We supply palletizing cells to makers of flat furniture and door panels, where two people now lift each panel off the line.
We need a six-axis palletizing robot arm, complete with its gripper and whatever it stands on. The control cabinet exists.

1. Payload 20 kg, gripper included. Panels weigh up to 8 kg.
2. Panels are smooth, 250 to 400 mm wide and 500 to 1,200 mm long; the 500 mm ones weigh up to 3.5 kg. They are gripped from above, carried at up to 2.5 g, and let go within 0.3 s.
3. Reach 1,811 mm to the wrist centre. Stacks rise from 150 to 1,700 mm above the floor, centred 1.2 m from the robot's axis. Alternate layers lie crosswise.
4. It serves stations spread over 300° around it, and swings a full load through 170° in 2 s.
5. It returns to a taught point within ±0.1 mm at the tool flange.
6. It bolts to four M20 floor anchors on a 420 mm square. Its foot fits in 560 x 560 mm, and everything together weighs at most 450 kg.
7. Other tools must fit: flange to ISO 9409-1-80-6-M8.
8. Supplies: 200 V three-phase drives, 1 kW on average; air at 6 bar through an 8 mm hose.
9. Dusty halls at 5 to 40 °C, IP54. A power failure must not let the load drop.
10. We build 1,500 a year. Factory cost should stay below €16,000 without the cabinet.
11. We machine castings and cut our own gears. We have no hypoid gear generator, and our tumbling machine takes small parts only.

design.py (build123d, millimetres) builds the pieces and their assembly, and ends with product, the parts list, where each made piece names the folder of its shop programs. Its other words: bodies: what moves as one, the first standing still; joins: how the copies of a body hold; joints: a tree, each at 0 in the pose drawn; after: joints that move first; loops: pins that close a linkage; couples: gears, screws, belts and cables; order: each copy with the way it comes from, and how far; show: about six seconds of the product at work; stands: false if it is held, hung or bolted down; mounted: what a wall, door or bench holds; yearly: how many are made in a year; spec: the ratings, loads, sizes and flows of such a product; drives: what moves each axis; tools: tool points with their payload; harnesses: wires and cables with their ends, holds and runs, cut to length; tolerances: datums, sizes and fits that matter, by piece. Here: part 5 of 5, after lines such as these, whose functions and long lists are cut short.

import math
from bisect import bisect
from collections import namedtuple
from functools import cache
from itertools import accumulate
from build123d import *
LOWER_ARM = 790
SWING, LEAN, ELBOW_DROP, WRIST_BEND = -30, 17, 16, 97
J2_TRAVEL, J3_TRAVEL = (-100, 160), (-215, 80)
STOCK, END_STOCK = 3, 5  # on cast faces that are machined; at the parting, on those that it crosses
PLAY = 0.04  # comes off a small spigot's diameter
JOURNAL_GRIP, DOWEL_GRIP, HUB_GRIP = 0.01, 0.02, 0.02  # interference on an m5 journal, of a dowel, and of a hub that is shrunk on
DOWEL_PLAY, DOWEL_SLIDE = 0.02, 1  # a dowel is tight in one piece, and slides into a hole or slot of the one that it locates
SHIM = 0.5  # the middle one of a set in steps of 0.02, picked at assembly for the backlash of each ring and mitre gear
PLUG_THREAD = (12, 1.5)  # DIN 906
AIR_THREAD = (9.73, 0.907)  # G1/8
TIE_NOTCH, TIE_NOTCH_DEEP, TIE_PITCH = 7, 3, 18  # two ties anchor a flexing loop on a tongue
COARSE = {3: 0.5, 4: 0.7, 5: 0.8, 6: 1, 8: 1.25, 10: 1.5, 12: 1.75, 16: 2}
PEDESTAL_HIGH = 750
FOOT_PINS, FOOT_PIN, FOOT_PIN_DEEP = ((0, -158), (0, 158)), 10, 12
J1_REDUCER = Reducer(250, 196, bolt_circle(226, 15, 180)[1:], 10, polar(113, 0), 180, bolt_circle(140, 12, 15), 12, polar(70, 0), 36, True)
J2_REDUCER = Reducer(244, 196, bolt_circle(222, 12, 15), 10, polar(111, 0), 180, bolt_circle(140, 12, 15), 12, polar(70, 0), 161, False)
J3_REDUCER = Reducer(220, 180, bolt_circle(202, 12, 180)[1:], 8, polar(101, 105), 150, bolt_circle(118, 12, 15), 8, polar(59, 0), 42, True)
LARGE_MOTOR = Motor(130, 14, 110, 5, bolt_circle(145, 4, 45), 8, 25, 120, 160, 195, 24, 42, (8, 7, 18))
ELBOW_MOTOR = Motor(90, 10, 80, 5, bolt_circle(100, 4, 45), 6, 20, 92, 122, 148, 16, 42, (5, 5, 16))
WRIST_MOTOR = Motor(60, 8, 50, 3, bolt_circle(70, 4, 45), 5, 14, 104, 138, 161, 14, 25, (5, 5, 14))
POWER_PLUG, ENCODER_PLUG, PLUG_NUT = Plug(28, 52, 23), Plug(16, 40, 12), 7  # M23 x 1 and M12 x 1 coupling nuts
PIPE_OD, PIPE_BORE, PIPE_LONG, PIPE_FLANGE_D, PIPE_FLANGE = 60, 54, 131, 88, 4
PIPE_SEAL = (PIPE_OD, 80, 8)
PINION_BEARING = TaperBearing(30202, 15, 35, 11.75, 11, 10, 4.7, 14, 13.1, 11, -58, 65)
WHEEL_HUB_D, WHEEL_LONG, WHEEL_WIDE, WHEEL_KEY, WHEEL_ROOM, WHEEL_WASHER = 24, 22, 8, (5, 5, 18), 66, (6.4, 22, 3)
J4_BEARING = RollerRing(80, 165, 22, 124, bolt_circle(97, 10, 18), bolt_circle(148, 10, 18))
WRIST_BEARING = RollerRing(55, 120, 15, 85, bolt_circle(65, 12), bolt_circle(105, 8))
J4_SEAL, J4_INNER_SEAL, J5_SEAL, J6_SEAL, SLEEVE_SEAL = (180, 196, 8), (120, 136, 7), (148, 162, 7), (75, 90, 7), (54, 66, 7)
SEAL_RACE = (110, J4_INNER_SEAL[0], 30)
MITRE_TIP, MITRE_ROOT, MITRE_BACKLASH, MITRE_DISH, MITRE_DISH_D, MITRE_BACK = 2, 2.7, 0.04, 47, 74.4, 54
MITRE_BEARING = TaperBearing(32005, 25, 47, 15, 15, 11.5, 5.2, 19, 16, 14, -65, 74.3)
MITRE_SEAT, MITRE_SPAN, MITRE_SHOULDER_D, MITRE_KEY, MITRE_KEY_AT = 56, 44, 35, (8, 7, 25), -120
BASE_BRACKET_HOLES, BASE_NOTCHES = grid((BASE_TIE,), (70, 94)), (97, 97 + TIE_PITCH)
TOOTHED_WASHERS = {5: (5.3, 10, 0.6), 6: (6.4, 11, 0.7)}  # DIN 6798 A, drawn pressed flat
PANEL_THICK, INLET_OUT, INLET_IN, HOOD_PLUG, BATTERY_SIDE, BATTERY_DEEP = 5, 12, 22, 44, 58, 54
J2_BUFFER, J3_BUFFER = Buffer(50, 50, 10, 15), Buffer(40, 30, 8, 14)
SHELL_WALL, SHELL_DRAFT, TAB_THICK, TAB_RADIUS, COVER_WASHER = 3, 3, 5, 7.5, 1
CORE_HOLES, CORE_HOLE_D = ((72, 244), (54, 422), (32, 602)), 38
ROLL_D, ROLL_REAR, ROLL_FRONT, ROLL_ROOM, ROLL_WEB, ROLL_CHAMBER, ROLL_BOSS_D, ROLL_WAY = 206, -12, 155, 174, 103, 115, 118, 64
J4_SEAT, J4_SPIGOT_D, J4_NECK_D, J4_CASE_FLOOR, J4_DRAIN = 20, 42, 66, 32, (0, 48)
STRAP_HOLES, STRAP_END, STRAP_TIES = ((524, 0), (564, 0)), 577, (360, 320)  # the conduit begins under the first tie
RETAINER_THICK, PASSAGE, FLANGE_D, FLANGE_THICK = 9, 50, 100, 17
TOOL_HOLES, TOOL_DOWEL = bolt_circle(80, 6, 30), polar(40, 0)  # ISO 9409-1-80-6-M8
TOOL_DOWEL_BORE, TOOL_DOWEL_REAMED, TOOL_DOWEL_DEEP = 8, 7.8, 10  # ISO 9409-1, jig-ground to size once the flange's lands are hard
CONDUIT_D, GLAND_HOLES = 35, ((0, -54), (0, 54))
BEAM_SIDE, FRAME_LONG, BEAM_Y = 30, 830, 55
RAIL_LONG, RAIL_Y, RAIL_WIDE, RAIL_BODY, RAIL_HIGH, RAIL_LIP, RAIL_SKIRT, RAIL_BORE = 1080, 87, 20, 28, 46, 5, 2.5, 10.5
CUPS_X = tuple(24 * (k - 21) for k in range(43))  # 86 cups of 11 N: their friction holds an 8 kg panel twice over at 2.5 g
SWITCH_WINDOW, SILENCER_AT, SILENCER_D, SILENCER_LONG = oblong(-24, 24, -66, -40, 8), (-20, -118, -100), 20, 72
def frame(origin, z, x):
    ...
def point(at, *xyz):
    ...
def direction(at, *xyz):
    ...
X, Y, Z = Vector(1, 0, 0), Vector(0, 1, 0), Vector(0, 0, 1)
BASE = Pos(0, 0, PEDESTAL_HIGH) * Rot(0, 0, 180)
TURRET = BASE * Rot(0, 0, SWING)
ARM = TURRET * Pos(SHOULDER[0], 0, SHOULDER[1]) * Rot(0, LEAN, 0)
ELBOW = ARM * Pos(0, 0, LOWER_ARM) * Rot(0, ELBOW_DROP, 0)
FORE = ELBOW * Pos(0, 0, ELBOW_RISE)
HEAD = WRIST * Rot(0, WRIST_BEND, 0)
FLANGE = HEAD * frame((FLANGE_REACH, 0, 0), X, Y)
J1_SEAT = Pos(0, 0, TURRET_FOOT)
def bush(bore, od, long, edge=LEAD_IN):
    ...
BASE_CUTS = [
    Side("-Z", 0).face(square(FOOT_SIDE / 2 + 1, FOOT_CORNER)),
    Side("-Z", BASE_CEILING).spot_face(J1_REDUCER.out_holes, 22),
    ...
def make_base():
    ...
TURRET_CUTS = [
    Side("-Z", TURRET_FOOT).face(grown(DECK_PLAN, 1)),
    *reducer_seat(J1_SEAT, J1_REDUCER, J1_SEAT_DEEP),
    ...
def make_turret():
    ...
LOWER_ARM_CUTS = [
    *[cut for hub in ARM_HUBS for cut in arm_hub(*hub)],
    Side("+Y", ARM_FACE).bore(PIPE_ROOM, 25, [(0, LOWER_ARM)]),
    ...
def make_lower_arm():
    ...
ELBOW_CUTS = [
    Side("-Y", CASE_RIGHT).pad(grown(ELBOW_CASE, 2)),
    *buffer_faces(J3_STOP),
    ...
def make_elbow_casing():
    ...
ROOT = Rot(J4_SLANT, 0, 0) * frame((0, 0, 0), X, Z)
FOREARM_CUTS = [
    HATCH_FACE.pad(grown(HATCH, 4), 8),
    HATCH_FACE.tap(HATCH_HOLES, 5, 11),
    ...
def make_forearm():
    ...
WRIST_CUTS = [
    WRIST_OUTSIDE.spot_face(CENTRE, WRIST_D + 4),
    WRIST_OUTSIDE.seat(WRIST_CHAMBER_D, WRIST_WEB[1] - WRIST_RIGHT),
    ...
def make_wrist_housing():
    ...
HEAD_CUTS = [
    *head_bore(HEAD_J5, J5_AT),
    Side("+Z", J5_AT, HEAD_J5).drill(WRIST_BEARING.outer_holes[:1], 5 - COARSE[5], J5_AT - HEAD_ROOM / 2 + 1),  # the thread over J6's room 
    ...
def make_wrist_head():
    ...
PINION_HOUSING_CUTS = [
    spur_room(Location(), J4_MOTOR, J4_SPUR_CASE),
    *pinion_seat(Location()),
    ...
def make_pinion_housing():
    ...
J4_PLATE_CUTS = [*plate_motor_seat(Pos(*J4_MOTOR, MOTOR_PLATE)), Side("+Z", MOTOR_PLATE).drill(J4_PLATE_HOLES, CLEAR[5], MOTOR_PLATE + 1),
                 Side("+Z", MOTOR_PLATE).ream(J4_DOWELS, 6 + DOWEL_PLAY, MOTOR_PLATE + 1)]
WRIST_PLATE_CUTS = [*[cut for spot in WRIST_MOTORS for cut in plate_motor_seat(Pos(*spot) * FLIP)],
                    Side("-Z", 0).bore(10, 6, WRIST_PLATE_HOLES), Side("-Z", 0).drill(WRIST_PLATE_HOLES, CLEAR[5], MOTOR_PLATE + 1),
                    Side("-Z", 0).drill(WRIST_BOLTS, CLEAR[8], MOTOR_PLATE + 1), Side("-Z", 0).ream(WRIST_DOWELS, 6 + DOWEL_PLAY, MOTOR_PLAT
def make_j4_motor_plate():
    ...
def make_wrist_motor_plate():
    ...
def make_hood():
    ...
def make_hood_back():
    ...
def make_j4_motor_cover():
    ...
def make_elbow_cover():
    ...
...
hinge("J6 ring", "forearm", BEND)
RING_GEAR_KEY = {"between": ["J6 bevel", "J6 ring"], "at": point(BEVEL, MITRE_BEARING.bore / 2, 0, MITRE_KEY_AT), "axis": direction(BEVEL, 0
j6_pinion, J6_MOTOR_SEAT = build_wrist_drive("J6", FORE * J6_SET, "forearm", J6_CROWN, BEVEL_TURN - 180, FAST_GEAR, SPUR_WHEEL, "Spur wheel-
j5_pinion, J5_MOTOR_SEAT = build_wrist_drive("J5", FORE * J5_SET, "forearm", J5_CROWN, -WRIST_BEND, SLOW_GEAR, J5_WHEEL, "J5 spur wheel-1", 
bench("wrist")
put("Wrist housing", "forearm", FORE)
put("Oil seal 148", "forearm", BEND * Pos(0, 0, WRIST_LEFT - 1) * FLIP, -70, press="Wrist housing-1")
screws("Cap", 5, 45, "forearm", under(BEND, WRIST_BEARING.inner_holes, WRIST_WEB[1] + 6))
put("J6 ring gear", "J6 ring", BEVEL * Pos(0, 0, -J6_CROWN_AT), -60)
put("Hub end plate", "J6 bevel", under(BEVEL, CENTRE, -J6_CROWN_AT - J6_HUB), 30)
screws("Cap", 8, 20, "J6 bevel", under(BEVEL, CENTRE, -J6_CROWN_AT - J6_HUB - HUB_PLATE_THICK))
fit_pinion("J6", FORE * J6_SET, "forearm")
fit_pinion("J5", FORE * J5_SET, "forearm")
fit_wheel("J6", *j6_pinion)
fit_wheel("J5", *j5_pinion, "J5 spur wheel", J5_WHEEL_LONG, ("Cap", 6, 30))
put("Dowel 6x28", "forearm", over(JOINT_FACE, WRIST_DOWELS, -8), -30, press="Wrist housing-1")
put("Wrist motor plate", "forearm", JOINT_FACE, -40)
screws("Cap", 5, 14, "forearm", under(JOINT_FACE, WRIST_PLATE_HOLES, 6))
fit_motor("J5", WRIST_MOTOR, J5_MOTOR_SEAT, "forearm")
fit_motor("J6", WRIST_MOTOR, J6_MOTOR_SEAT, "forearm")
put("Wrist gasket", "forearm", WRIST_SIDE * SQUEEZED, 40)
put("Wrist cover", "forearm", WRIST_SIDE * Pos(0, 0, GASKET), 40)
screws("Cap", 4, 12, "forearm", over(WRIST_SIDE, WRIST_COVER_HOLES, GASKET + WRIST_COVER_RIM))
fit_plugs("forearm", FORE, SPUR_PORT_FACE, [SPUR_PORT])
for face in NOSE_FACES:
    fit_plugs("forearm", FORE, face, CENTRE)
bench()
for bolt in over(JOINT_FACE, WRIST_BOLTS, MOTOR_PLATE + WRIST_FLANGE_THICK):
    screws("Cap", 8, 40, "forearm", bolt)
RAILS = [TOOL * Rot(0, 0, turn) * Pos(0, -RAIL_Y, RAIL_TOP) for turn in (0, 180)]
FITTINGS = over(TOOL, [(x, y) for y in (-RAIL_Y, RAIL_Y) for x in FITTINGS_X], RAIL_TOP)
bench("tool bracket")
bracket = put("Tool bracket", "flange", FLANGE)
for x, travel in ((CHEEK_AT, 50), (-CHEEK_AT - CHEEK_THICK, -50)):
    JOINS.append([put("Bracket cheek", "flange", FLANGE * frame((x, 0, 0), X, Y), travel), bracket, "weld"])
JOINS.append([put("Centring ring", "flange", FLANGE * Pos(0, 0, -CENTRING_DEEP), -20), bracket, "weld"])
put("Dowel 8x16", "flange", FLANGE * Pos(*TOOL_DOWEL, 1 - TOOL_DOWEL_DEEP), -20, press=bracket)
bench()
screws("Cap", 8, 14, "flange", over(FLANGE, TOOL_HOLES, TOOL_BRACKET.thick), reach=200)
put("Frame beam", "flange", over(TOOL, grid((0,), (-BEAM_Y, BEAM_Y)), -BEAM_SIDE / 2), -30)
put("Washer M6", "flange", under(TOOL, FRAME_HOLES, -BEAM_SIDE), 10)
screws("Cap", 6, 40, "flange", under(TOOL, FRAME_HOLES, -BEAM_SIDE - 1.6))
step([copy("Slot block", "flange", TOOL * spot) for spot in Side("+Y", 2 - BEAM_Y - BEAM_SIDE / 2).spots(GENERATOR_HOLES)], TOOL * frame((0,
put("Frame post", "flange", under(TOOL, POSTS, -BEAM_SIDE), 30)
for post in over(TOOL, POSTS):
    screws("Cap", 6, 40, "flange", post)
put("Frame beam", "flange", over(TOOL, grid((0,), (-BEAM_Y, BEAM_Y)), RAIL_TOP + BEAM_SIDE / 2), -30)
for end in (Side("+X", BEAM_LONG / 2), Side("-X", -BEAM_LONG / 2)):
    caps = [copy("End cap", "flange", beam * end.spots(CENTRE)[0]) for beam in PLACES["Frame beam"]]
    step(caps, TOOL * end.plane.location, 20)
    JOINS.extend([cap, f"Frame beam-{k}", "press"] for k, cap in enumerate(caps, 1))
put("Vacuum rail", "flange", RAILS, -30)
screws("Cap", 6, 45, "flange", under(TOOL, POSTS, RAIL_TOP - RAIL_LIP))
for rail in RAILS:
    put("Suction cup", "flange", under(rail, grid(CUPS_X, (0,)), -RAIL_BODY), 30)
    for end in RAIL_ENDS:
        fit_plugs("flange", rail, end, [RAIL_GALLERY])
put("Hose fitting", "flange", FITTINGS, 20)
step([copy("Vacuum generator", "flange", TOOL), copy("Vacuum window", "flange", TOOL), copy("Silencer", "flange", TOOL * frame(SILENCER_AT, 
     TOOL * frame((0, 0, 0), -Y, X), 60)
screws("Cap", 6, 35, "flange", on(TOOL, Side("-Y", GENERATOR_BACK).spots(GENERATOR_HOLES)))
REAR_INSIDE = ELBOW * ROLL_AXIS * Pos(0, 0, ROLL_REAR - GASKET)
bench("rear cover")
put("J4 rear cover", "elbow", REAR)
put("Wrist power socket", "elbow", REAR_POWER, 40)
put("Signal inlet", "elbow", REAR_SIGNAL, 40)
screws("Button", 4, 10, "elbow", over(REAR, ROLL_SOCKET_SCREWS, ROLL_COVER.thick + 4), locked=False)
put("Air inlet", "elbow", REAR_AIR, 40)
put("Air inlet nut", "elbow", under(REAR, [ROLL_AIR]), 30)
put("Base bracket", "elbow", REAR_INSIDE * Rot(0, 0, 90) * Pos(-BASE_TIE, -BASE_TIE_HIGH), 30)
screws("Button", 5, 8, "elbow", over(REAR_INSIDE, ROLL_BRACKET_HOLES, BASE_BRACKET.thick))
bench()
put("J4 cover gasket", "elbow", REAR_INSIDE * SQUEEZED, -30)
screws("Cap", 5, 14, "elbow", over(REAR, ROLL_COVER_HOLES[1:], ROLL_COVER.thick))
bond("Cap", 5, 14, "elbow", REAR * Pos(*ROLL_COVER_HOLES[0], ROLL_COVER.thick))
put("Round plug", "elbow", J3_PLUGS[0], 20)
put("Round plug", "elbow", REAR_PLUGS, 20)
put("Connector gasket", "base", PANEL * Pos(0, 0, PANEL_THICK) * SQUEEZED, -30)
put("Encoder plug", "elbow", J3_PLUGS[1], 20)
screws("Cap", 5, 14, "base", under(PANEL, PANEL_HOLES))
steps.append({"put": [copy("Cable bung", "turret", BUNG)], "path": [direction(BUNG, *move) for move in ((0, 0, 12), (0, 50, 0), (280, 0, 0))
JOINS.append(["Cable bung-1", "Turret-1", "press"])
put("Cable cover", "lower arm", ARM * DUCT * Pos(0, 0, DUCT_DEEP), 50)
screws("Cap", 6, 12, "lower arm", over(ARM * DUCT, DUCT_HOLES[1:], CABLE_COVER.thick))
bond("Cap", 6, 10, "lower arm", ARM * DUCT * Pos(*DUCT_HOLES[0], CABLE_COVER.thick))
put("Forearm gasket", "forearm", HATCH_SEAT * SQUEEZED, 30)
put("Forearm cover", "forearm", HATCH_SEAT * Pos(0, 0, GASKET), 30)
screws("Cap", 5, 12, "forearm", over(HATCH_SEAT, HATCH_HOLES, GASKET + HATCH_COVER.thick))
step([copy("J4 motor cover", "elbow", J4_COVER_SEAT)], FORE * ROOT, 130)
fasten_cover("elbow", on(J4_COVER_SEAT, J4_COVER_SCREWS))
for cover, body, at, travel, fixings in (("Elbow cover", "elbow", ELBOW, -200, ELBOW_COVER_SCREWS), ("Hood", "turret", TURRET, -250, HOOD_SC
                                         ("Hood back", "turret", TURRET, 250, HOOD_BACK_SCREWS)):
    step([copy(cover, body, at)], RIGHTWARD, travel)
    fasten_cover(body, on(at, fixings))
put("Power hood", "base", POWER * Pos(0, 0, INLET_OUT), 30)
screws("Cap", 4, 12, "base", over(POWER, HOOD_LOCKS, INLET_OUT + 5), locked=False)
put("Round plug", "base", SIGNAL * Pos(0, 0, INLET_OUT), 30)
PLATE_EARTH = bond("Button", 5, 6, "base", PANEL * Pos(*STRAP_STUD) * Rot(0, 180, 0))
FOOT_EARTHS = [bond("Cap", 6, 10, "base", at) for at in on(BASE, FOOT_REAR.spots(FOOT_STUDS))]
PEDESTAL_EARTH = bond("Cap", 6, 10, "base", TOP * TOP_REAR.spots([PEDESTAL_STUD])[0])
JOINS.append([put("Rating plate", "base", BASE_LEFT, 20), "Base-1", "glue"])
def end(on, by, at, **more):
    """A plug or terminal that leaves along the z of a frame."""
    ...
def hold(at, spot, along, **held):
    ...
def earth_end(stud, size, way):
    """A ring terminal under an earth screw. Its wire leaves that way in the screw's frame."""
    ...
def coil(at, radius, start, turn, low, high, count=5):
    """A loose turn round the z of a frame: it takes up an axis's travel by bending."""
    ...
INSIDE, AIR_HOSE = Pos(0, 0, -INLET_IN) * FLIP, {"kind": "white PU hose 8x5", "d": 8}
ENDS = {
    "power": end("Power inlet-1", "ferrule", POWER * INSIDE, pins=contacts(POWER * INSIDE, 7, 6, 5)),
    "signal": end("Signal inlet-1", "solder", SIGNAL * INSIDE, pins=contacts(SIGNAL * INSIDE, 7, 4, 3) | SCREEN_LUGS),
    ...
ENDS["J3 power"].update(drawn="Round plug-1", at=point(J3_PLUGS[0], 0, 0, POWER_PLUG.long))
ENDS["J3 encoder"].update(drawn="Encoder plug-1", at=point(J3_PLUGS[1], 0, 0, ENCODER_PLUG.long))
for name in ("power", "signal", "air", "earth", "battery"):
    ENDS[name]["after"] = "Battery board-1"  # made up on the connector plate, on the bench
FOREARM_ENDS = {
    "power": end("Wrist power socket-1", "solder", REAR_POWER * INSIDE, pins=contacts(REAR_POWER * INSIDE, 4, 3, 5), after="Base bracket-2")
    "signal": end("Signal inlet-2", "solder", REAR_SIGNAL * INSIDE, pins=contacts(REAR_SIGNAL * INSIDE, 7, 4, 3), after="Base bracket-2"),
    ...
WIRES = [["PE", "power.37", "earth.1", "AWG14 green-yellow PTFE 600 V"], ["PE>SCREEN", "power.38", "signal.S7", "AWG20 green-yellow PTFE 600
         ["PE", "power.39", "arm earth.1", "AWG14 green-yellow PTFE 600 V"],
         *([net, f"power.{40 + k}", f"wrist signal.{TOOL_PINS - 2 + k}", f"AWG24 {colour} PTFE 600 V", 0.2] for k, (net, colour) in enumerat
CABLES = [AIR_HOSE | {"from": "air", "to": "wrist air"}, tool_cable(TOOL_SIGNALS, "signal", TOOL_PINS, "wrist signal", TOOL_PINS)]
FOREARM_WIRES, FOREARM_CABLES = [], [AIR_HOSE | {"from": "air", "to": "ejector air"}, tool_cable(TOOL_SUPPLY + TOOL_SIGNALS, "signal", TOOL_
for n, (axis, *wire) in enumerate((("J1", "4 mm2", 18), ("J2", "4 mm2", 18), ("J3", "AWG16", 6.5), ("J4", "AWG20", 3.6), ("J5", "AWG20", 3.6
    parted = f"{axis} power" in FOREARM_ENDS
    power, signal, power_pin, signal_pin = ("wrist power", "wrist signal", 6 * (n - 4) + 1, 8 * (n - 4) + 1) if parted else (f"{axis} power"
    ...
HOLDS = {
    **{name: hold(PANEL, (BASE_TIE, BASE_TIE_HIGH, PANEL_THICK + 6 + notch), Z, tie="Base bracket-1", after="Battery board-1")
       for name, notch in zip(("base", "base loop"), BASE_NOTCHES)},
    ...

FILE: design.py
RUNS = [
    ["power", 122, "base"], ["signal", 92, "base"], ["air", 110, "base"], ["earth", 75, "power"],
    ["battery", 115, point(BASE, -70, -20, 100), point(BASE, -85, -20, 126), "base"],
    {"via": ["base", TIE_PITCH, "base loop"], "cover": "braid"},
    {"via": ["base loop", 570, *coil(BASE, 68, -50, 190, 150, 180, 4), point(BASE, 0, 14, 245), "bung left"], "cover": "braid"},
    {"via": ["base loop", 770, *coil(BASE, 95, -55, 190, 120, 130, 4), point(BASE, -60, 5, 170), point(BASE, -8, -12, 245), "bung right"], "cover": "braid"},
    {"via": ["bung left", 100, "deck left"], "cover": "sleeve"},
    {"via": ["bung right", 215, point(TURRET, -22, -70, 436), "deck right", TIE_PITCH, "deck loop"], "cover": "grey sleeve"},
    {"via": ["deck left", 240, point(TURRET, -50, 180, 450), "J1 power"], "cover": "sleeve"},
    {"via": ["deck left", 255, point(TURRET, -50, 160, 500), "J1 encoder"], "cover": "sleeve"},
    {"via": ["deck left", 170, point(TURRET, -35, 145, 470), "J2 power"], "cover": "sleeve"},
    {"via": ["deck left", 210, point(TURRET, -5, 180, 470), "J2 encoder"], "cover": "sleeve"},
    {"via": ["deck loop", 565, point(TURRET, 25, -320, 440), point(TURRET, 150, -320, 530), "arm low", TIE_PITCH, "duct low"], "cover": "grey sleeve"},
    {"via": ["duct low", 411, "duct high"], "in": "Cable cover-1", "cover": "grey sleeve"},
    {"via": ["duct high", TIE_PITCH, "arm high"], "cover": "grey sleeve"},
    ["arm high", 85, "arm earth"],
    {"via": ["arm high", 850, point(ARM, 10, -340, 770), point(ARM, 0, -150, LOWER_ARM), point(ELBOW, 0, 10, 0), point(ELBOW, -5, 70, 30), "elbow"], "cover": "grey sleeve"},
    {"via": ["elbow", 300, point(ELBOW, 10, 120, 140), point(ELBOW, 40, 115, 0), "J3 power"], "cover": "sleeve"},
    {"via": ["elbow", 345, point(ELBOW, 5, 135, 155), point(ELBOW, 35, 145, 20), "J3 encoder"], "cover": "sleeve"},
    {"via": ["elbow", 385, point(ELBOW, -10, 130, 150), point(J4_MOTOR_SEAT, -80, 10, 165), "J4 power"], "cover": "sleeve"},
    {"via": ["elbow", 405, point(ELBOW, -20, 130, 160), point(J4_MOTOR_SEAT, -85, -10, 165), "J4 encoder"], "cover": "sleeve"},
    {"via": ["elbow", 310, point(ELBOW, -100, 50, 190), point(ELBOW, -145, -15, 235), "wrist power"], "cover": "sleeve"},
    {"via": ["elbow", 260, point(ELBOW, -80, 90, 185), point(ELBOW, -135, 65, 225), "wrist signal"], "cover": "sleeve"},
    ["elbow", 180, point(ELBOW, -70, 45, 180), "wrist air"],
]
FOREARM_HOLDS = {
    **{name: hold(REAR_INSIDE, (5, 0, 6 + notch), Z, tie="Base bracket-2", after="Base bracket-2") for name, notch in zip(("roll", "roll loop"), BASE_NOTCHES)},
    **{name: hold(STRAP, (tie, 0, -out), X, tie="Cable strap-1") for name, tie, out in zip(("forearm", "forearm loop"), STRAP_TIES, (CONDUIT_D / 2, 10))},
    "gland": hold(GLAND, (0, 0, 3), -Z, by="Conduit gland-1"),
    "tool": hold(TOOL, (230, BEAM_Y, 7), -X, tie="Frame beam-2"),
}
FOREARM_RUNS = [
    ["power", 105, "roll"], ["signal", 105, "roll"], ["air", 105, "roll"],
    {"via": ["roll", TIE_PITCH, "roll loop", 625, point(FORE, 150, 0, 0), *coil(FORE * ROOT, 62, 0, 360, 212, 264, 6), "forearm loop", 41, "forearm"], "cover": "braid"},
    *[{"via": ["forearm", 170, f"{axis} {plug}"], "cover": "sleeve"} for axis in ("J5", "J6") for plug in ("power", "encoder")],
    {"via": ["forearm", 690, point(FORE, 570, 30, 85), point(FORE, 703, 48, 145), point(FORE, 818, 18, 94), "gland"], "cover": "conduit 26"},
    ["gland", 1200, point(FLANGE, 0, 0, 15), point(TOOL, 55, -30, 55), point(TOOL, 170, -45, 60), point(TOOL, 250, -35, 140), point(TOOL, 190, -20, 215),
     point(TOOL, 135, -5, 140), point(TOOL, 215, 5, 80), point(TOOL, 330, 20, 110), point(TOOL, 365, 45, 45), "tool"],
    ["tool", 430, point(TOOL, 130, 20, 40), point(TOOL, 100, -100, 130), "ejector air"],
    ["tool", 400, point(TOOL, 125, 25, 30), point(TOOL, 90, -85, 130), "ejector"],
]


def lead(name, start, finish, via, **cable):
    return {"name": name, "ends": {"a": start, "b": finish}, "runs": [["a", *via, "b"]], "cables": [{"from": "a", "to": "b", **cable}]}


def to_cabinet(name, start, y, **cable):
    """A lead that hangs from the connector plate and goes on along the floor."""
    return lead(name, start, on_floor(y), [1130, point(BASE, -300, y, 40), point(BASE, -320, y, 150 - PEDESTAL_HIGH)], **cable)


def earth_lead(name, start, finish, *via):
    return {"name": name, "ends": {"a": start, "b": finish}, "runs": [["a", *via, "b"]], "wires": [["PE", "a.1", "b.1", "6 mm2 green-yellow flex"]]}

def on_floor(y):
    """Where a lead goes on to the cabinet."""
    return {"by": "open", "at": point(BASE, -520, y, 12 - PEDESTAL_HIGH), "out": direction(BASE, 1, 0, 0)}


HARNESSES = [
    {"name": "Arm", "after": "Encoder plug-1", "ends": ENDS, "holds": HOLDS, "runs": RUNS, "wires": WIRES, "cables": CABLES},
    {"name": "Forearm", "after": "J4 cover gasket-1", "ends": FOREARM_ENDS, "holds": FOREARM_HOLDS, "runs": FOREARM_RUNS, "wires": FOREARM_WIRES, "cables": FOREARM_CABLES},
    {"name": "Battery", "after": "Battery board-1", "runs": [["cells", 85, point(BOARD, 45, 0, 20), "board"]],
     "ends": {"cells": end("Battery box-1", "lead", BOARD * frame((BATTERY_SIDE / 2, 0, -15), X, Y), pitch=3), "board": {"board": "Battery board-1", "ref": "J1"}},
     "wires": [["+6V", "cells.1", "board.1", "AWG24 red", 0.01], ["GND", "cells.2", "board.2", "AWG24 black", 0.01]]},
    to_cabinet("Power cable", end("Power inlet-1", "heavy-duty", POWER * Pos(0, 0, INLET_OUT + HOOD_PLUG + 14), drawn="Power hood-1"), 0, kind="robot power cable", d=22, amps=18),
    to_cabinet("Signal cable", end("Signal inlet-1", "M23 28", SIGNAL * Pos(0, 0, INLET_OUT + POWER_PLUG.long), drawn="Round plug-4"), -30, kind="screened encoder cable", d=13, amps=1),
    to_cabinet("Air supply", end("Air inlet-1", "fitting", AIR * Pos(0, 0, INLET_OUT)), 30, **AIR_HOSE) | {"after": "Hood back-1"},
    earth_lead("Earth cable", earth_end(FOOT_EARTHS[2], 6, Y), on_floor(60), 1080, point(BASE, -215, 90, 70), point(BASE, -290, 70, -60), point(BASE, -320, 60, 150 - PEDESTAL_HIGH)),
    earth_lead("Plate strap", earth_end(PLATE_EARTH, 5, -Y), earth_end(FOOT_EARTHS[0], 6, Y), 80),
    earth_lead("Pedestal strap", earth_end(FOOT_EARTHS[1], 6, X), earth_end(PEDESTAL_EARTH, 6, -X), 90),
    *[lead(f"Vacuum hose {k + 1}", end("Vacuum generator-1", "fitting", TOOL * outlet), end(f"Hose fitting-{k + 1}", "fitting", fitting * Pos(0, 0, 21)),
           [(640, 370, 370, 640, 690, 450, 450, 690)[k]], **AIR_HOSE)
      for k, (outlet, fitting) in enumerate(zip(GENERATOR_OUTLETS, FITTINGS))],
]

# ---------------------------------------------------------------- Pieces

YELLOW, BLACK = "#e8c61c paint", "black paint"
GEAR_STEEL, SHEET_STEEL, PLATE_STEEL, CAST_ALLOY, BAR_ALLOY = "case-hardening steel 16MnCr5", "structural steel S355", "mild steel S235", "aluminium A356", "aluminium 6061-T6"


def threads(cuts):
    return [{"male": False, "d": cut.size[0], "pitch": cut.size[1], "from": point(cut.plane.location, *spot, 0), "to": point(cut.plane.location, *spot, -cut.depth)}
            for cut in cuts if cut.kind == "tap" for spot in cut.where]


def thread(d, pitch, end, male=True, at=Location()):
    return [{"male": male, "d": d, "pitch": pitch, "from": point(at, 0, 0, 0), "to": point(at, 0, 0, end)}]


def made(material, finish, *names):
    return {name: {"folder": name.lower().replace(" ", "_"), "material": material, "finish": finish} for name in names}


def bought(name, material, finish, grams, **more):
    return {"bought": name, "material": material, "finish": finish, "grams": grams, **more}


def reducer_pieces(axis, reducer, torque, grams, finish="blackened steel"):
    name = f"{'hollow ' * reducer.hollow}cycloidal reducer {reducer.od} mm, {reducer.ratio}:1, rated {torque} N m, with angular-contact main bearings"
    return {f"{axis} reducer case": bought(name, "steel", finish, grams[0]),
            f"{axis} reducer carrier": bought(name, "steel", "ground steel", grams[1], threads=threads(carrier_threads(reducer))),
            f"{axis} reducer input": bought(name, "steel", "ground steel", grams[2], threads=threads(SLEEVE_THREADS * reducer.hollow))}


def motor_pieces(kind, motor, rating, brake, grams):
    name = f"AC servo motor {motor.side} mm, 200 V, {rating}, 5000 rpm at most, IP67, keyed shaft, with 24 V spring brake {brake} N m and absolute encoder"
    power, encoder = (thread(plug.thread, 1, -PLUG_NUT, at=at) * (motor is ELBOW_MOTOR) for plug, at in zip((POWER_PLUG, ENCODER_PLUG), socket_places(motor)))
    return {f"{kind} motor stator": bought(name, "steel", BLACK, grams[0]),
            f"{kind} motor rotor": bought(name, "steel", "ground steel", grams[1], threads=threads(rotor_threads(motor))),
            f"{kind} motor brake": bought(name, "steel", BLACK, grams[2], threads=power),
            f"{kind} motor encoder": bought(name, "PBT", "#c8201a plastic", grams[3], threads=encoder)}


def roller_ring_pieces(kind, ring, static, grams):
    name = f"bolted crossed roller bearing {ring.bore} x {ring.od} x {ring.wide}, sealed, plain holes, static {static} kN"
    return {f"{kind} bearing outer ring": bought(name, "bearing steel", "ground steel", grams[0]),
            f"{kind} bearing inner ring": bought(name, "bearing steel", "ground steel", grams[1], threads=threads(ring_threads(ring)))}


def taper_pieces(bearing, grams):
    name = f"taper roller bearing {bearing.number}, {bearing.bore} x {bearing.od} x {bearing.wide}"
    return {f"Bearing {bearing.number} {ring} ring": bought(name, "bearing steel", "ground steel", mass) for ring, mass in zip(("outer", "inner"), grams)}


EJECTOR = ("multi-stage vacuum ejector with normally open supply valve and normally closed blow-off valve (24 V 2 W each), non-return valve, "
           "vacuum switch and silencer, 8 push-in outlets")
SCREW_STANDARDS = {"Cap": "ISO4762", "Button": "ISO7380"}
PIECES = {
    **made(PLATE_STEEL, BLACK, "Floor plate", "Column", "Gusset", "Top plate", "Tool bracket", "Bracket cheek", "Centring ring", "Connector plate"),
    **made("cast iron", "#3f3c39 paint", "Base"),
    **made("cast iron", YELLOW, "Turret"),
    **made("ductile iron", YELLOW, "Lower arm"),
    **made(CAST_ALLOY, YELLOW, "Elbow casing", "Forearm", "Wrist housing", "Wrist head"),
    **made(BAR_ALLOY, YELLOW, "Pinion housing", "J4 motor plate", "Wrist motor plate", "Wrist cover"),
    **made("ABS", "#ecce2a plastic", "Hood", "Hood back", "Elbow cover", "J4 motor cover"),
    **made(GEAR_STEEL, "ground steel", "Centre gear", "J1 pinion", "J2 input gear", "J3 pinion", "Motor gear 16", "Motor gear 12", "Spur wheel", "J5 spur wheel",
           "Offset pinion", "J4 ring gear", "J5 ring gear", "J6 ring gear", "Bevel gear shaft", "Hollow bevel gear"),
    **made("alloy steel 42CrMo4", "blackened steel", "Tool flange", "Bevel cartridge"),  # from quenched and tempered stock
    **made("steel C45", "blackened steel", "Cable pipe", "Seal retainer", "Pinion spacer"),
    **made(SHEET_STEEL, "blackened steel", "Stop block"),
    **made(SHEET_STEEL, "steel", "J4 gear shim", "J5 gear shim", "Hollow gear shim"),
    **made("steel C45", "ground steel", "Pinion sleeve", "Bevel sleeve", "Ring gear spacer"),
    **made(SHEET_STEEL, YELLOW, "Deck bracket", "Elbow bracket", "Elbow cover plate", "Cable cover", "Hood frame", "Hood stay", "Cable strap"),
    **made(SHEET_STEEL, BLACK, "J4 rear cover"),
    **made(SHEET_STEEL, "zinc steel", "Bearing keeper", "Shaft end plate", "Hub end plate", "Base bracket"),
    **made("aluminium 5052-H32", YELLOW, "Forearm cover"),
    **made("rubber NBR", "black rubber", "Forearm gasket", "Wrist gasket", "Connector gasket", "J4 cover gasket"),
    **made("aluminium 6063-T6", BLACK, "Frame beam"),
    **made("aluminium 6063-T6", "#2f55a8 paint", "Vacuum rail"),
    **made(BAR_ALLOY, "anodised aluminium", "Frame post"),
    **made("aluminium 5052-H32", "anodised aluminium", "Rating plate"),
    **made("FR4", "green", "Battery board"),
    **reducer_pieces("J1", J1_REDUCER, 980, (8600, 9800, 800)),
    **reducer_pieces("J2", J2_REDUCER, 1370, (7600, 10200, 300)),
    **reducer_pieces("J3", J3_REDUCER, 490, (6400, 5600, 800), YELLOW),
    **motor_pieces("Large", LARGE_MOTOR, "2.5 kW, 11 N m at 18 A, 37 V per 1000 rpm", 12, (6200, 2800, 1800, 300)),
    **motor_pieces("Elbow", ELBOW_MOTOR, "1.2 kW, 4 N m at 6.5 A, 37 V per 1000 rpm", 4.5, (2400, 1050, 750, 200)),
    **motor_pieces("Wrist", WRIST_MOTOR, "600 W, 1.91 N m at 3.6 A, 32 V per 1000 rpm", 2, (1110, 510, 400, 70)),
    **roller_ring_pieces("J4", J4_BEARING, 50.9, (1479, 1121)),
    **roller_ring_pieces("Wrist", WRIST_BEARING, 29.5, (631, 369)),
    **taper_pieces(PINION_BEARING, (16, 34)),
    **taper_pieces(MITRE_BEARING, (36, 74)),
    **{f"Oil seal {shaft}": bought(f"rotary shaft seal {shaft} x {od} x {wide}, type A, nbr", "rubber", "black rubber", round(0.5 * shaft))
       for shaft, od, wide in ((150, 166, 8), PIPE_SEAL, J4_SEAL, J4_INNER_SEAL, J5_SEAL, J6_SEAL, SLEEVE_SEAL)},
    **{name: {"bought": f"ORING {name.split()[1]}x2"} for name in PLACES if name.startswith("O-ring")},
    **{name: {"bought": f"ISO2338 {name.split()[1]}"} for name in PLACES if name.startswith("Dowel")},
    **{name: {"bought": f"feather key, round ends, {name.split()[1]}, C45+C", "material": "steel"} for name in PLACES if name.startswith("Key")},
    **{name: {"bought": f"{SCREW_STANDARDS[name.split()[0]]} {name.split()[2]}", "finish": "blackened steel"} for name in PLACES if " screw M" in name},
    "Seal race": bought("hardened inner ring IR 110 x 120 x 30, plunge-ground for a shaft seal", "bearing steel", "ground steel", 420),
    **{f"{axis} stop buffer": bought(f"polyurethane buffer {buffer.d} x {buffer.long}, 95 Shore A, on an M{buffer.thread} stud", "rubber", "black rubber", grams,
                                     threads=thread(buffer.thread, COARSE[buffer.thread], -buffer.stud))
       for axis, buffer, grams in (("J2", J2_BUFFER, 155), ("J3", J3_BUFFER, 68))},
    "Cable bung": bought("slit cable entry bung 64 mm with two holes, nitrile rubber, IP54", "rubber", "black rubber", 35),
    **{f"Washer M{d}": {"bought": f"ISO7089 M{d}"} for d in (6, 16)},
    **{f"Toothed washer M{d}": bought(f"serrated lock washer DIN 6798 A {size[0]}, spring steel, zinc plated", "steel", "zinc steel", 0.3) for d, size in TOOTHED_WASHERS.items()},
    "Slot block": bought("threaded plate M6, 22 x 20 x 6, for an 8 mm profile slot", "steel", "zinc steel", 19, threads=thread(6, 1, 6, male=False)),
    "End cap": bought("end cap for a 30 x 30 profile, polyamide", "PA6", "black plastic", 3),
    "Wheel washer": bought("thick washer 6.4 x 22 x 3, hardened steel", "steel", "blackened steel", 8),
    "Cover washer": bought("sealing washer 5.3 x 11 x 1, EPDM 80 Shore A", "rubber", "black rubber", 0.1),
    "Pinion shim": bought("shim ring DIN 988, 15 x 21 x 0.5", "steel", "ground steel", 0.7),
    "Bevel shim": bought("shim ring pack DIN 988, 25 x 35 x 0.5", "steel", "ground steel", 1.8),
    "Screw plug": bought("taper screw plug DIN906 M12x1.5, steel, hexagon socket 6", "steel", "blackened steel", 7, threads=thread(*PLUG_THREAD, -10)),
    "Core plug": bought("blanking plug 38 mm, nitrile rubber", "rubber", "black rubber", 10),
    "Power inlet": bought("heavy-duty bulkhead connector, 250 V, crimp contacts 8 x 40 A and 34 x 10 A, IP65", "aluminium", "#6d6c5a paint", 160, threads=threads(LOCK_THREADS)),
    "Power hood": bought("heavy-duty hood plug, 250 V, contacts 8 x 40 A and 34 x 10 A, with gland", "aluminium", "#6d6c5a paint", 220),
    **{name: bought(f"M23 flange receptacle, {rating}, IP67", "brass", "nickel", 70, threads=thread(POWER_PLUG.thread, 1, -PLUG_NUT, at=Pos(0, 0, INLET_OUT)))
       for name, rating in (("Signal inlet", "28 solder contacts and screen lugs, 60 V 2 A"), ("Wrist power socket", "12 solder contacts, earths leading, 250 V 8 A"))},
    "Round plug": bought("M23 cable plug", "zinc", "black plastic", 90, threads=thread(POWER_PLUG.thread, 1, -PLUG_NUT, male=False)),
    "Encoder plug": bought("M12 cable plug, 8 pins, screened", "zinc", "black plastic", 25, threads=thread(ENCODER_PLUG.thread, 1, -PLUG_NUT, male=False)),
    "Air inlet": bought("push-in bulkhead union M14x1, 8 mm tube, 10 bar", "brass", "nickel", 28, threads=thread(14, 1, -INLET_IN)),
    "Air inlet nut": bought("hex lock nut M14x1, 17 across flats, 4 high", "brass", "nickel", 3, threads=thread(14, 1, 4, male=False)),
    "Battery box": bought("panel battery holder 4 x C in series, 6 V, with leads", "ABS", "black plastic", 70, threads=threads(BATTERY_THREADS)),
    "Battery lid": bought("lid with contacts and moulded seal for panel battery holder 4 x C", "ABS", "black plastic", 14),
    "Battery cell": bought("alkaline cell C (LR14), 1.5 V", "steel", "nickel", 68),
    "Conduit gland": bought("flanged swivel gland for corrugated conduit 26, polyamide", "PA6", "light grey plastic", 35),
    "Suction cup": bought("short bellows suction cup 20 mm, black silicone on a brass M5 nipple that shuts if uncovered, 11 N", "brass", "black rubber", 5, threads=thread(5, 0.8, -5)),
    "Hose fitting": bought("one-piece vacuum push-in stud G1/8 for 8 mm tube", "brass", "nickel", 17, threads=thread(*AIR_THREAD, -6)),
    "Vacuum generator": bought(EJECTOR, "aluminium", "black plastic", 880),
    "Vacuum window": bought(EJECTOR, "PC", "#6b1f24 plastic", 6),
    "Silencer": bought(EJECTOR, "HDPE", "white plastic", 12),
}


def placed(name, piece):
    return [at * piece for at in PLACES[name]]


if __name__ == "__main__":
    assembly = Compound(children=[
        *placed("Floor plate", make_floor_plate()),  # Floor plate
        *placed("Column", make_column()),  # Column
        *placed("Gusset", make_gusset()),  # Gusset
        *placed("Top plate", make_top_plate()),  # Top plate
        *placed("Dowel 10x24", make_dowel(FOOT_PIN, 2 * FOOT_PIN_DEEP)),  # Dowel 10x24
        *placed("Connector plate", make_connector_plate()),  # Connector plate
        *placed("Connector gasket", make_connector_gasket()),  # Connector gasket
        *placed("Power inlet", make_power_inlet()),  # Power inlet
        *placed("Signal inlet", make_signal_inlet()),  # Signal inlet
        *placed("Air inlet", make_air_inlet()),  # Air inlet
        *placed("Air inlet nut", make_air_inlet_nut()),  # Air inlet nut
        *placed("Base bracket", make_base_bracket()),  # Base bracket
        *placed("Battery box", make_battery_box()),  # Battery box
        *placed("Battery cell", make_dowel(26, 50)),  # Battery cell
        *placed("Battery lid", make_battery_lid()),  # Battery lid
        *placed("Battery board", make_battery_board()),  # Battery board
        *placed("J1 reducer case", make_reducer_case(J1_REDUCER)),  # J1 reducer case
        *placed("J1 reducer carrier", make_reducer_carrier(J1_REDUCER)),  # J1 reducer carrier
        *placed("J1 reducer input", make_reducer_input(J1_REDUCER)),  # J1 reducer input
        *placed("Oil seal 180", make_oil_seal(*J4_SEAL)),  # Oil seal 180
        *placed("O-ring 198", make_o_ring(198)),  # O-ring 198
        *placed("O-ring 64", make_o_ring(64)),  # O-ring 64
        *placed("O-ring 10", make_o_ring(10)),  # O-ring 10
        *placed("Cable pipe", make_cable_pipe()),  # Cable pipe
        *placed("Centre gear", make_centre_gear()),  # Centre gear
        *placed("Large motor stator", make_motor_stator(LARGE_MOTOR)),  # Large motor stator
        *placed("Large motor brake", make_motor_brake(LARGE_MOTOR)),  # Large motor brake
        *placed("Large motor encoder", make_motor_encoder(LARGE_MOTOR)),  # Large motor encoder
        *placed("Large motor rotor", make_motor_rotor(LARGE_MOTOR)),  # Large motor rotor
        *placed("O-ring 112", make_o_ring(112)),  # O-ring 112
        *placed("Key 8x7x18", make_key(LARGE_MOTOR.key)),  # Key 8x7x18
        *placed("J1 pinion", make_j1_pinion()),  # J1 pinion
        *placed("Shaft end plate", make_shaft_end_plate()),  # Shaft end plate
        *placed("Turret", make_turret()),  # Turret
        *placed("Oil seal 60", make_oil_seal(*PIPE_SEAL)),  # Oil seal 60
        *placed("Stop block", make_stop_block()),  # Stop block
        *placed("J2 stop buffer", make_stop_buffer(J2_BUFFER)),  # J2 stop buffer
        *placed("J3 stop buffer", make_stop_buffer(J3_BUFFER)),  # J3 stop buffer
        *placed("Base", make_base()),  # Base
        *placed("Rating plate", make_rating_plate()),  # Rating plate
        *placed("Toothed washer M5", make_ring(*TOOTHED_WASHERS[5])),  # Toothed washer M5
        *placed("Toothed washer M6", make_ring(*TOOTHED_WASHERS[6])),  # Toothed washer M6
        *placed("Washer M16", make_ring(17, 30, 3)),  # Washer M16
        *placed("J2 reducer case", make_reducer_case(J2_REDUCER)),  # J2 reducer case
        *placed("J2 reducer carrier", make_reducer_carrier(J2_REDUCER)),  # J2 reducer carrier
        *placed("J2 reducer input", make_reducer_input(J2_REDUCER)),  # J2 reducer input
        *placed("J2 input gear", make_j2_input_gear()),  # J2 input gear
        *placed("Screw plug", make_headless_screw(PLUG_THREAD[0], 10)),  # Screw plug
        *placed("Hood frame", make_hood_frame()),  # Hood frame
        *placed("Hood stay", make_hood_stay()),  # Hood stay
        *placed("Deck bracket", make_deck_bracket()),  # Deck bracket
        *placed("Lower arm", make_lower_arm()),  # Lower arm
        *placed("Core plug", make_core_plug()),  # Core plug
        *placed("J3 reducer case", make_reducer_case(J3_REDUCER)),  # J3 reducer case
        *placed("J3 reducer carrier", make_reducer_carrier(J3_REDUCER)),  # J3 reducer carrier
        *placed("J3 reducer input", make_reducer_input(J3_REDUCER)),  # J3 reducer input
        *placed("Oil seal 150", make_oil_seal(150, 166, 8)),  # Oil seal 150
        *placed("O-ring 182", make_o_ring(182)),  # O-ring 182
        *placed("Elbow motor stator", make_motor_stator(ELBOW_MOTOR)),  # Elbow motor stator
        *placed("Elbow motor brake", make_motor_brake(ELBOW_MOTOR)),  # Elbow motor brake
        *placed("Elbow motor encoder", make_motor_encoder(ELBOW_MOTOR)),  # Elbow motor encoder
        *placed("Elbow motor rotor", make_motor_rotor(ELBOW_MOTOR)),  # Elbow motor rotor
        *placed("O-ring 82", make_o_ring(82)),  # O-ring 82
        *placed("Key 5x5x16", make_key(ELBOW_MOTOR.key)),  # Key 5x5x16
        *placed("J3 pinion", make_j3_pinion()),  # J3 pinion
        *placed("Elbow casing", make_elbow_casing()),  # Elbow casing
        *placed("Seal race", turned_piece(bush(*SEAL_RACE, 1.5))),  # Seal race
        *placed("Oil seal 120", make_oil_seal(*J4_INNER_SEAL)),  # Oil seal 120

        *placed("Elbow cover plate", make_elbow_cover_plate()),  # Elbow cover plate
        *placed("Elbow bracket", make_elbow_bracket()),  # Elbow bracket
        *placed("Offset pinion", make_offset_pinion()),  # Offset pinion
        *placed("Pinion shim", make_ring(15.1, 21, SHIM)),  # Pinion shim
        *placed("Bearing 30202 outer ring", make_taper_cup(PINION_BEARING)),  # Bearing 30202 outer ring
        *placed("Bearing 30202 inner ring", make_taper_cone(PINION_BEARING)),  # Bearing 30202 inner ring
        *placed("Pinion sleeve", make_pinion_sleeve()),  # Pinion sleeve
        *placed("Pinion spacer", make_pinion_spacer()),  # Pinion spacer
        *placed("Key 5x5x18", make_key(WHEEL_KEY)),  # Key 5x5x18
        *placed("Wrist motor stator", make_motor_stator(WRIST_MOTOR)),  # Wrist motor stator
        *placed("Wrist motor brake", make_motor_brake(WRIST_MOTOR)),  # Wrist motor brake
        *placed("Wrist motor encoder", make_motor_encoder(WRIST_MOTOR)),  # Wrist motor encoder
        *placed("Wrist motor rotor", make_motor_rotor(WRIST_MOTOR)),  # Wrist motor rotor
        *placed("O-ring 52", make_o_ring(52)),  # O-ring 52
        *placed("Key 5x5x14", make_key(WRIST_MOTOR.key)),  # Key 5x5x14
        *placed("Motor gear 16", make_motor_gear_16()),  # Motor gear 16
        *placed("Forearm", make_forearm()),  # Forearm
        *placed("J4 bearing outer ring", make_outer_ring(J4_BEARING)),  # J4 bearing outer ring
        *placed("J4 bearing inner ring", make_inner_ring(J4_BEARING)),  # J4 bearing inner ring
        *placed("J4 gear shim", make_j4_gear_shim()),  # J4 gear shim
        *placed("J4 ring gear", make_j4_ring_gear()),  # J4 ring gear
        *placed("Cable strap", make_cable_strap()),  # Cable strap
        *placed("Pinion housing", make_pinion_housing()),  # Pinion housing
        *placed("Bearing keeper", make_bearing_keeper()),  # Bearing keeper
        *placed("Dowel 6x20", make_dowel(6, 20)),  # Dowel 6x20
        *placed("Spur wheel", make_spur_wheel()),  # Spur wheel
        *placed("Wheel washer", make_ring(*WHEEL_WASHER)),  # Wheel washer
        *placed("J4 motor plate", make_j4_motor_plate()),  # J4 motor plate
        *placed("J4 rear cover", make_j4_rear_cover()),  # J4 rear cover
        *placed("J4 cover gasket", make_j4_cover_gasket()),  # J4 cover gasket
        *placed("Wrist power socket", make_signal_inlet()),  # Wrist power socket
        *placed("Wrist bearing outer ring", make_outer_ring(WRIST_BEARING)),  # Wrist bearing outer ring
        *placed("Wrist bearing inner ring", make_inner_ring(WRIST_BEARING)),  # Wrist bearing inner ring
        *placed("Hollow gear shim", make_hollow_gear_shim()),  # Hollow gear shim
        *placed("Hollow bevel gear", make_hollow_bevel_gear()),  # Hollow bevel gear
        *placed("Wrist head", make_wrist_head()),  # Wrist head
        *placed("Oil seal 54", make_oil_seal(*SLEEVE_SEAL)),  # Oil seal 54
        *placed("Conduit gland", make_conduit_gland()),  # Conduit gland
        *placed("Seal retainer", make_seal_retainer()),  # Seal retainer
        *placed("Oil seal 75", make_oil_seal(*J6_SEAL)),  # Oil seal 75
        *placed("Tool flange", make_tool_flange()),  # Tool flange
        *placed("Bevel gear shaft", make_bevel_gear_shaft()),  # Bevel gear shaft
        *placed("J5 gear shim", make_j5_gear_shim()),  # J5 gear shim
        *placed("J5 ring gear", make_j5_ring_gear()),  # J5 ring gear
        *placed("J5 spur wheel", make_j5_spur_wheel()),  # J5 spur wheel
        *placed("Motor gear 12", make_motor_gear_12()),  # Motor gear 12
        *placed("Wrist housing", make_wrist_housing()),  # Wrist housing
        *placed("Oil seal 148", make_oil_seal(*J5_SEAL)),  # Oil seal 148
        *placed("Bearing 32005 outer ring", make_taper_cup(MITRE_BEARING)),  # Bearing 32005 outer ring
        *placed("Bearing 32005 inner ring", make_taper_cone(MITRE_BEARING)),  # Bearing 32005 inner ring
        *placed("Bevel sleeve", make_bevel_sleeve()),  # Bevel sleeve
        *placed("Bevel cartridge", make_bevel_cartridge()),  # Bevel cartridge
        *placed("Bevel shim", make_ring(25.1, MITRE_SHOULDER_D, SHIM)),  # Bevel shim
        *placed("Ring gear spacer", make_ring_gear_spacer()),  # Ring gear spacer
        *placed("Key 8x7x25", make_key(MITRE_KEY)),  # Key 8x7x25
        *placed("Hub end plate", make_hub_end_plate()),  # Hub end plate
        *placed("J6 ring gear", make_j6_ring_gear()),  # J6 ring gear
        *placed("Dowel 6x28", make_dowel(6, 28)),  # Dowel 6x28
        *placed("Wrist motor plate", make_wrist_motor_plate()),  # Wrist motor plate
        *placed("Wrist gasket", make_wrist_gasket()),  # Wrist gasket
        *placed("Wrist cover", make_wrist_cover()),  # Wrist cover
        *placed("Dowel 8x16", make_dowel(8, 16)),  # Dowel 8x16
        *placed("Tool bracket", make_tool_bracket()),  # Tool bracket
        *placed("Bracket cheek", make_bracket_cheek()),  # Bracket cheek
        *placed("Centring ring", make_centring_ring()),  # Centring ring
        *placed("Frame beam", make_frame_beam()),  # Frame beam
        *placed("Washer M6", make_ring(6.4, 12, 1.6)),  # Washer M6
        *placed("Slot block", make_slot_block()),  # Slot block
        *placed("End cap", make_end_cap()),  # End cap
        *placed("Frame post", make_frame_post()),  # Frame post
        *placed("Vacuum rail", make_vacuum_rail()),  # Vacuum rail
        *placed("Suction cup", make_suction_cup()),  # Suction cup
        *placed("Hose fitting", make_hose_fitting()),  # Hose fitting
        *placed("Vacuum generator", make_vacuum_generator()),  # Vacuum generator
        *placed("Vacuum window", make_vacuum_window()),  # Vacuum window
        *placed("Silencer", make_dowel(SILENCER_D, SILENCER_LONG)),  # Silencer
        *placed("Round plug", make_round_plug(*POWER_PLUG)),  # Round plug
        *placed("Encoder plug", make_round_plug(*ENCODER_PLUG)),  # Encoder plug
        *placed("Cable cover", make_cable_cover()),  # Cable cover
        *placed("Cable bung", make_cable_bung()),  # Cable bung
        *placed("Forearm gasket", make_forearm_gasket()),  # Forearm gasket
        *placed("Forearm cover", make_forearm_cover()),  # Forearm cover
        *placed("J4 motor cover", make_j4_motor_cover()),  # J4 motor cover
        *placed("Cover washer", make_ring(5.3, 11, COVER_WASHER)),  # Cover washer
        *placed("Elbow cover", make_elbow_cover()),  # Elbow cover
        *placed("Hood", make_hood()),  # Hood
        *placed("Hood back", make_hood_back()),  # Hood back
        *placed("Power hood", make_power_hood()),  # Power hood
        *placed("Button screw M4x10", make_button_screw(4, 10)),  # Button screw M4x10
        *placed("Button screw M5x6", make_button_screw(5, 6)),  # Button screw M5x6
        *placed("Button screw M5x8 with thread lock", make_button_screw(5, 8)),  # Button screw M5x8 with thread lock
        *placed("Button screw M5x10", make_button_screw(5, 10)),  # Button screw M5x10
        *placed("Button screw M6x16 with thread lock", make_button_screw(6, 16)),  # Button screw M6x16 with thread lock
        *placed("Cap screw M3x8", make_cap_screw(3, 8)),  # Cap screw M3x8
        *placed("Cap screw M4x12", make_cap_screw(4, 12)),  # Cap screw M4x12
        *placed("Cap screw M4x12 with thread lock", make_cap_screw(4, 12)),  # Cap screw M4x12 with thread lock
        *placed("Cap screw M5x12 with thread lock", make_cap_screw(5, 12)),  # Cap screw M5x12 with thread lock
        *placed("Cap screw M5x14", make_cap_screw(5, 14)),  # Cap screw M5x14
        *placed("Cap screw M5x14 with thread lock", make_cap_screw(5, 14)),  # Cap screw M5x14 with thread lock
        *placed("Cap screw M5x16", make_cap_screw(5, 16)),  # Cap screw M5x16
        *placed("Cap screw M5x16 with thread lock", make_cap_screw(5, 16)),  # Cap screw M5x16 with thread lock
        *placed("Cap screw M5x20 with thread lock", make_cap_screw(5, 20)),  # Cap screw M5x20 with thread lock
        *placed("Cap screw M5x25 with thread lock", make_cap_screw(5, 25)),  # Cap screw M5x25 with thread lock
        *placed("Cap screw M5x30 with thread lock", make_cap_screw(5, 30)),  # Cap screw M5x30 with thread lock
        *placed("Cap screw M5x35 with thread lock", make_cap_screw(5, 35)),  # Cap screw M5x35 with thread lock
        *placed("Cap screw M5x45 with thread lock", make_cap_screw(5, 45)),  # Cap screw M5x45 with thread lock
        *placed("Cap screw M5x60 with thread lock", make_cap_screw(5, 60)),  # Cap screw M5x60 with thread lock
        *placed("Cap screw M6x10", make_cap_screw(6, 10)),  # Cap screw M6x10
        *placed("Cap screw M6x12 with thread lock", make_cap_screw(6, 12)),  # Cap screw M6x12 with thread lock
        *placed("Cap screw M6x16 with thread lock", make_cap_screw(6, 16)),  # Cap screw M6x16 with thread lock
        *placed("Cap screw M6x20 with thread lock", make_cap_screw(6, 20)),  # Cap screw M6x20 with thread lock
        *placed("Cap screw M6x30 with thread lock", make_cap_screw(6, 30)),  # Cap screw M6x30 with thread lock
        *placed("Cap screw M6x35 with thread lock", make_cap_screw(6, 35)),  # Cap screw M6x35 with thread lock
        *placed("Cap screw M6x40 with thread lock", make_cap_screw(6, 40)),  # Cap screw M6x40 with thread lock
        *placed("Cap screw M6x45 with thread lock", make_cap_screw(6, 45)),  # Cap screw M6x45 with thread lock
        *placed("Cap screw M6x70 with thread lock", make_cap_screw(6, 70)),  # Cap screw M6x70 with thread lock
        *placed("Cap screw M8x14 with thread lock", make_cap_screw(8, 14)),  # Cap screw M8x14 with thread lock
        *placed("Cap screw M8x20 with thread lock", make_cap_screw(8, 20)),  # Cap screw M8x20 with thread lock
        *placed("Cap screw M8x25 with thread lock", make_cap_screw(8, 25)),  # Cap screw M8x25 with thread lock
        *placed("Cap screw M8x30 with thread lock", make_cap_screw(8, 30)),  # Cap screw M8x30 with thread lock
        *placed("Cap screw M8x40 with thread lock", make_cap_screw(8, 40)),  # Cap screw M8x40 with thread lock
        *placed("Cap screw M8x70 with thread lock", make_cap_screw(8, 70)),  # Cap screw M8x70 with thread lock
        *placed("Cap screw M10x70 with thread lock", make_cap_screw(10, 70)),  # Cap screw M10x70 with thread lock
        *placed("Cap screw M12x35 with thread lock", make_cap_screw(12, 35)),  # Cap screw M12x35 with thread lock
        *placed("Cap screw M12x40 with thread lock", make_cap_screw(12, 40)),  # Cap screw M12x40 with thread lock
        *placed("Cap screw M16x45 with thread lock", make_cap_screw(16, 45)),  # Cap screw M16x45 with thread lock
    ])

# Axes: name, the two links, frame, axis in it, travel from the upright zero, angle as drawn, motor, rated and peak N m, degrees a second.
# Travel and peak torque are the controller's limits; J5 and J6 have the travel that is allowed with tool lines through the wrist.
# Frame and 8 kg panel ask 67 N m of J5 with their lever level, and 180 at 2.5 g with the frame level; its brake holds 140.
# Dowels clock the base and each reducer; the axes are mastered with a fixture between the foot's holes and the tool flange.
AXES = [
    ("J1", "base", "turret", TURRET * J1_SEAT, Z, (-170, 170), SWING, "Large motor {}-1", 980, 2450, 195),
    ("J2", "turret", "lower arm", ARM, Y, J2_TRAVEL, LEAN, "Large motor {}-2", 1370, 3000, 175),
    ("J3", "lower arm", "elbow", ELBOW, Y, J3_TRAVEL, ELBOW_DROP, "Elbow motor {}-1", 490, 1200, 180),
    ("J4", "elbow", "forearm", FORE, X, (-200, 200), 0, "Wrist motor {}-1", 100, 150, 360),
    ("J5", "forearm", "wrist head", HEAD, Y, (-140, 140), WRIST_BEND, "Wrist motor {}-3", 100, 180, 360),
    ("J6", "wrist head", "flange", FLANGE, Z, (-270, 270), 0, "Wrist motor {}-2", 30, 70, 550),
]
AS_DRAWN = {axis[0]: 0 for axis in AXES}
WRIST_STRAIGHT = {"J1": 0, "J2": 0, "J3": 0, "J4": 0, "J5": -WRIST_BEND}


def fit(at, diameter, size, position=0.03):
    return {"at": at, "d": diameter, "size": size, "position": position}


def held_close(cuts, *spigots, position=0.03):
    """Dowel holes and slots, bearing bores, pilots, seal bores and the spigots named are held closer than the rest."""
    features = []
    for cut in cuts:
        middles = [point(cut.plane.location, *spot[:2], -cut.depth / 2) for spot in cut.where]
        if cut.kind in ("ream", "seat") and cut.size not in (CORE_HOLE_D, ROLL_WAY):
            features += [fit(at, cut.size, "H7", position) if cut.size <= 100 else fit(at, cut.size, "H8", 2 * position) for at in middles]
        elif cut.kind == "seal":
            features.append(fit(middles[0], cut.size[1], "H8", 2 * position))
        elif cut.kind == "ring" and round(cut.size[0]) in spigots and cut.depth > STOCK:
            features.append(fit(middles[0], cut.size[0], "js7", 2 * position))
        elif cut.kind == "pocket" and len(middles) == 2 and math.isclose(math.dist(*middles), 2 * DOWEL_SLIDE):
            features.append(fit(middles[0], 2 * cut.where[0][2], "H8", 2 * position))
    return features


FITS = {
    "Base": held_close(BASE_CUTS, position=0.04),
    "Turret": held_close(TURRET_CUTS, position=0.04),
    "Lower arm": held_close(LOWER_ARM_CUTS, position=0.06),
    "Elbow casing": held_close(ELBOW_CUTS, J4_BEARING.bore, SEAL_RACE[0], position=0.05),
    "Forearm": held_close(FOREARM_CUTS, position=0.08),
    "Wrist housing": held_close(WRIST_CUTS),
    "Wrist head": held_close(HEAD_CUTS),
    "Pinion housing": held_close(PINION_HOUSING_CUTS, J4_SPIGOT_D),
    "J4 motor plate": held_close(J4_PLATE_CUTS),
    "Wrist motor plate": held_close(WRIST_PLATE_CUTS),
    "Tool flange": [fit((*TOOL_DOWEL, -5), TOOL_DOWEL_BORE, "H7"), fit((0, 0, -5), PASSAGE, "H7"), fit((0, 0, FLANGE_SEAT - 8), FLANGE_PILOT_D, "js6"),
                    fit((0, 0, FLANGE_SEAT + 5), J6_SEAL[0], "h8"), fit((0, 0, FLANGE_NOSE + 7), SLEEVE_SEAL[0], "h8"),
                    fit((0, 0, -FLANGE_THICK / 2), FLANGE_D, "h8")],  # ISO 9409-1, the rim between its scallops
    "Cable pipe": [fit((0, 0, PIPE_LONG - 10), PIPE_OD, "h8")],
    "Hollow bevel gear": [fit((0, 0, -MITRE_DISH - 5), WRIST_BEARING.bore, "H6")],
    "Bevel cartridge": [*(fit((0, 0, z), MITRE_BEARING.od, "H6") for z in (CARTRIDGE_REAR + 5, CARTRIDGE_FRONT - 5)),
                        fit((0, 0, CARTRIDGE_REAR + 5), WRIST_BEARING.bore - PLAY / 2, "js6"), fit((0, 0, CARTRIDGE_FRONT - 5), WRIST_BEARING.bore + JOURNAL_GRIP, "js6")],
}

product = {
    "name": "Six-axis hollow-wrist handling robot arm, 20 kg, with vacuum frame",
    "yearly": 1500,
    "pieces": PIECES,
    "bodies": BODIES,
    "joins": JOINS,
    "joints": [{"name": name, "type": "hinge", "on": fixed, "moves": moving, "at": point(at, 0, 0, 0), "axis": direction(at, *axis), "range": [end - drawn for end in ends],
                **({"after": WRIST_STRAIGHT} if name == "J6" else {})}  # the long frame turns right round only with the wrist straight
               for name, fixed, moving, at, axis, ends, drawn, *_ in AXES] + SPINDLES,
    "couples": COUPLES,
    "loops": [RING_GEAR_KEY],
    "drives": [{"joint": name, "by": [motor.format("stator"), motor.format("rotor")], "rated": rated, "peak": peak, "speed": speed, "brake": True,
                **({"with": "J5"} if name == "J6" else {})} for name, *_, motor, rated, peak, speed in AXES],
    "tools": [{"on": "Tool flange-1", "at": point(FLANGE, 0, 0, 0), "payload_kg": 20}],  # the vacuum frame counts toward it
    "harnesses": HARNESSES,
    "order": ORDER,
    "tolerances": {name: {"general": "ISO 2768-mK", "features": features} for name, features in FITS.items()},
    "show": [
        {"move": AS_DRAWN | {"J2": 8, "J3": 4, "J5": -12}, "seconds": 1},
        {"move": AS_DRAWN | {"J3": -15, "J5": 15}, "seconds": 1},
        {"move": AS_DRAWN | {"J1": 175, "J3": -15, "J4": 41, "J5": -21, "J6": 78}, "seconds": 2},
        {"move": AS_DRAWN, "seconds": 2},
    ],
    "stands": False,
    "mounted": ["Floor plate-1"],  # by four M20 anchors, which belong to the building
    "spec": {"grams": 379000, "volts": 200, "watts": 1000, "ip": 54,
             "flows": [{"of": "air", "bar": -0.7, "in": point(RAILS[0], CUPS_X[0], 0, -RAIL_BODY - 10), "out": point(FITTINGS[0], 0, 0, 18), "bore": 2}]},
}
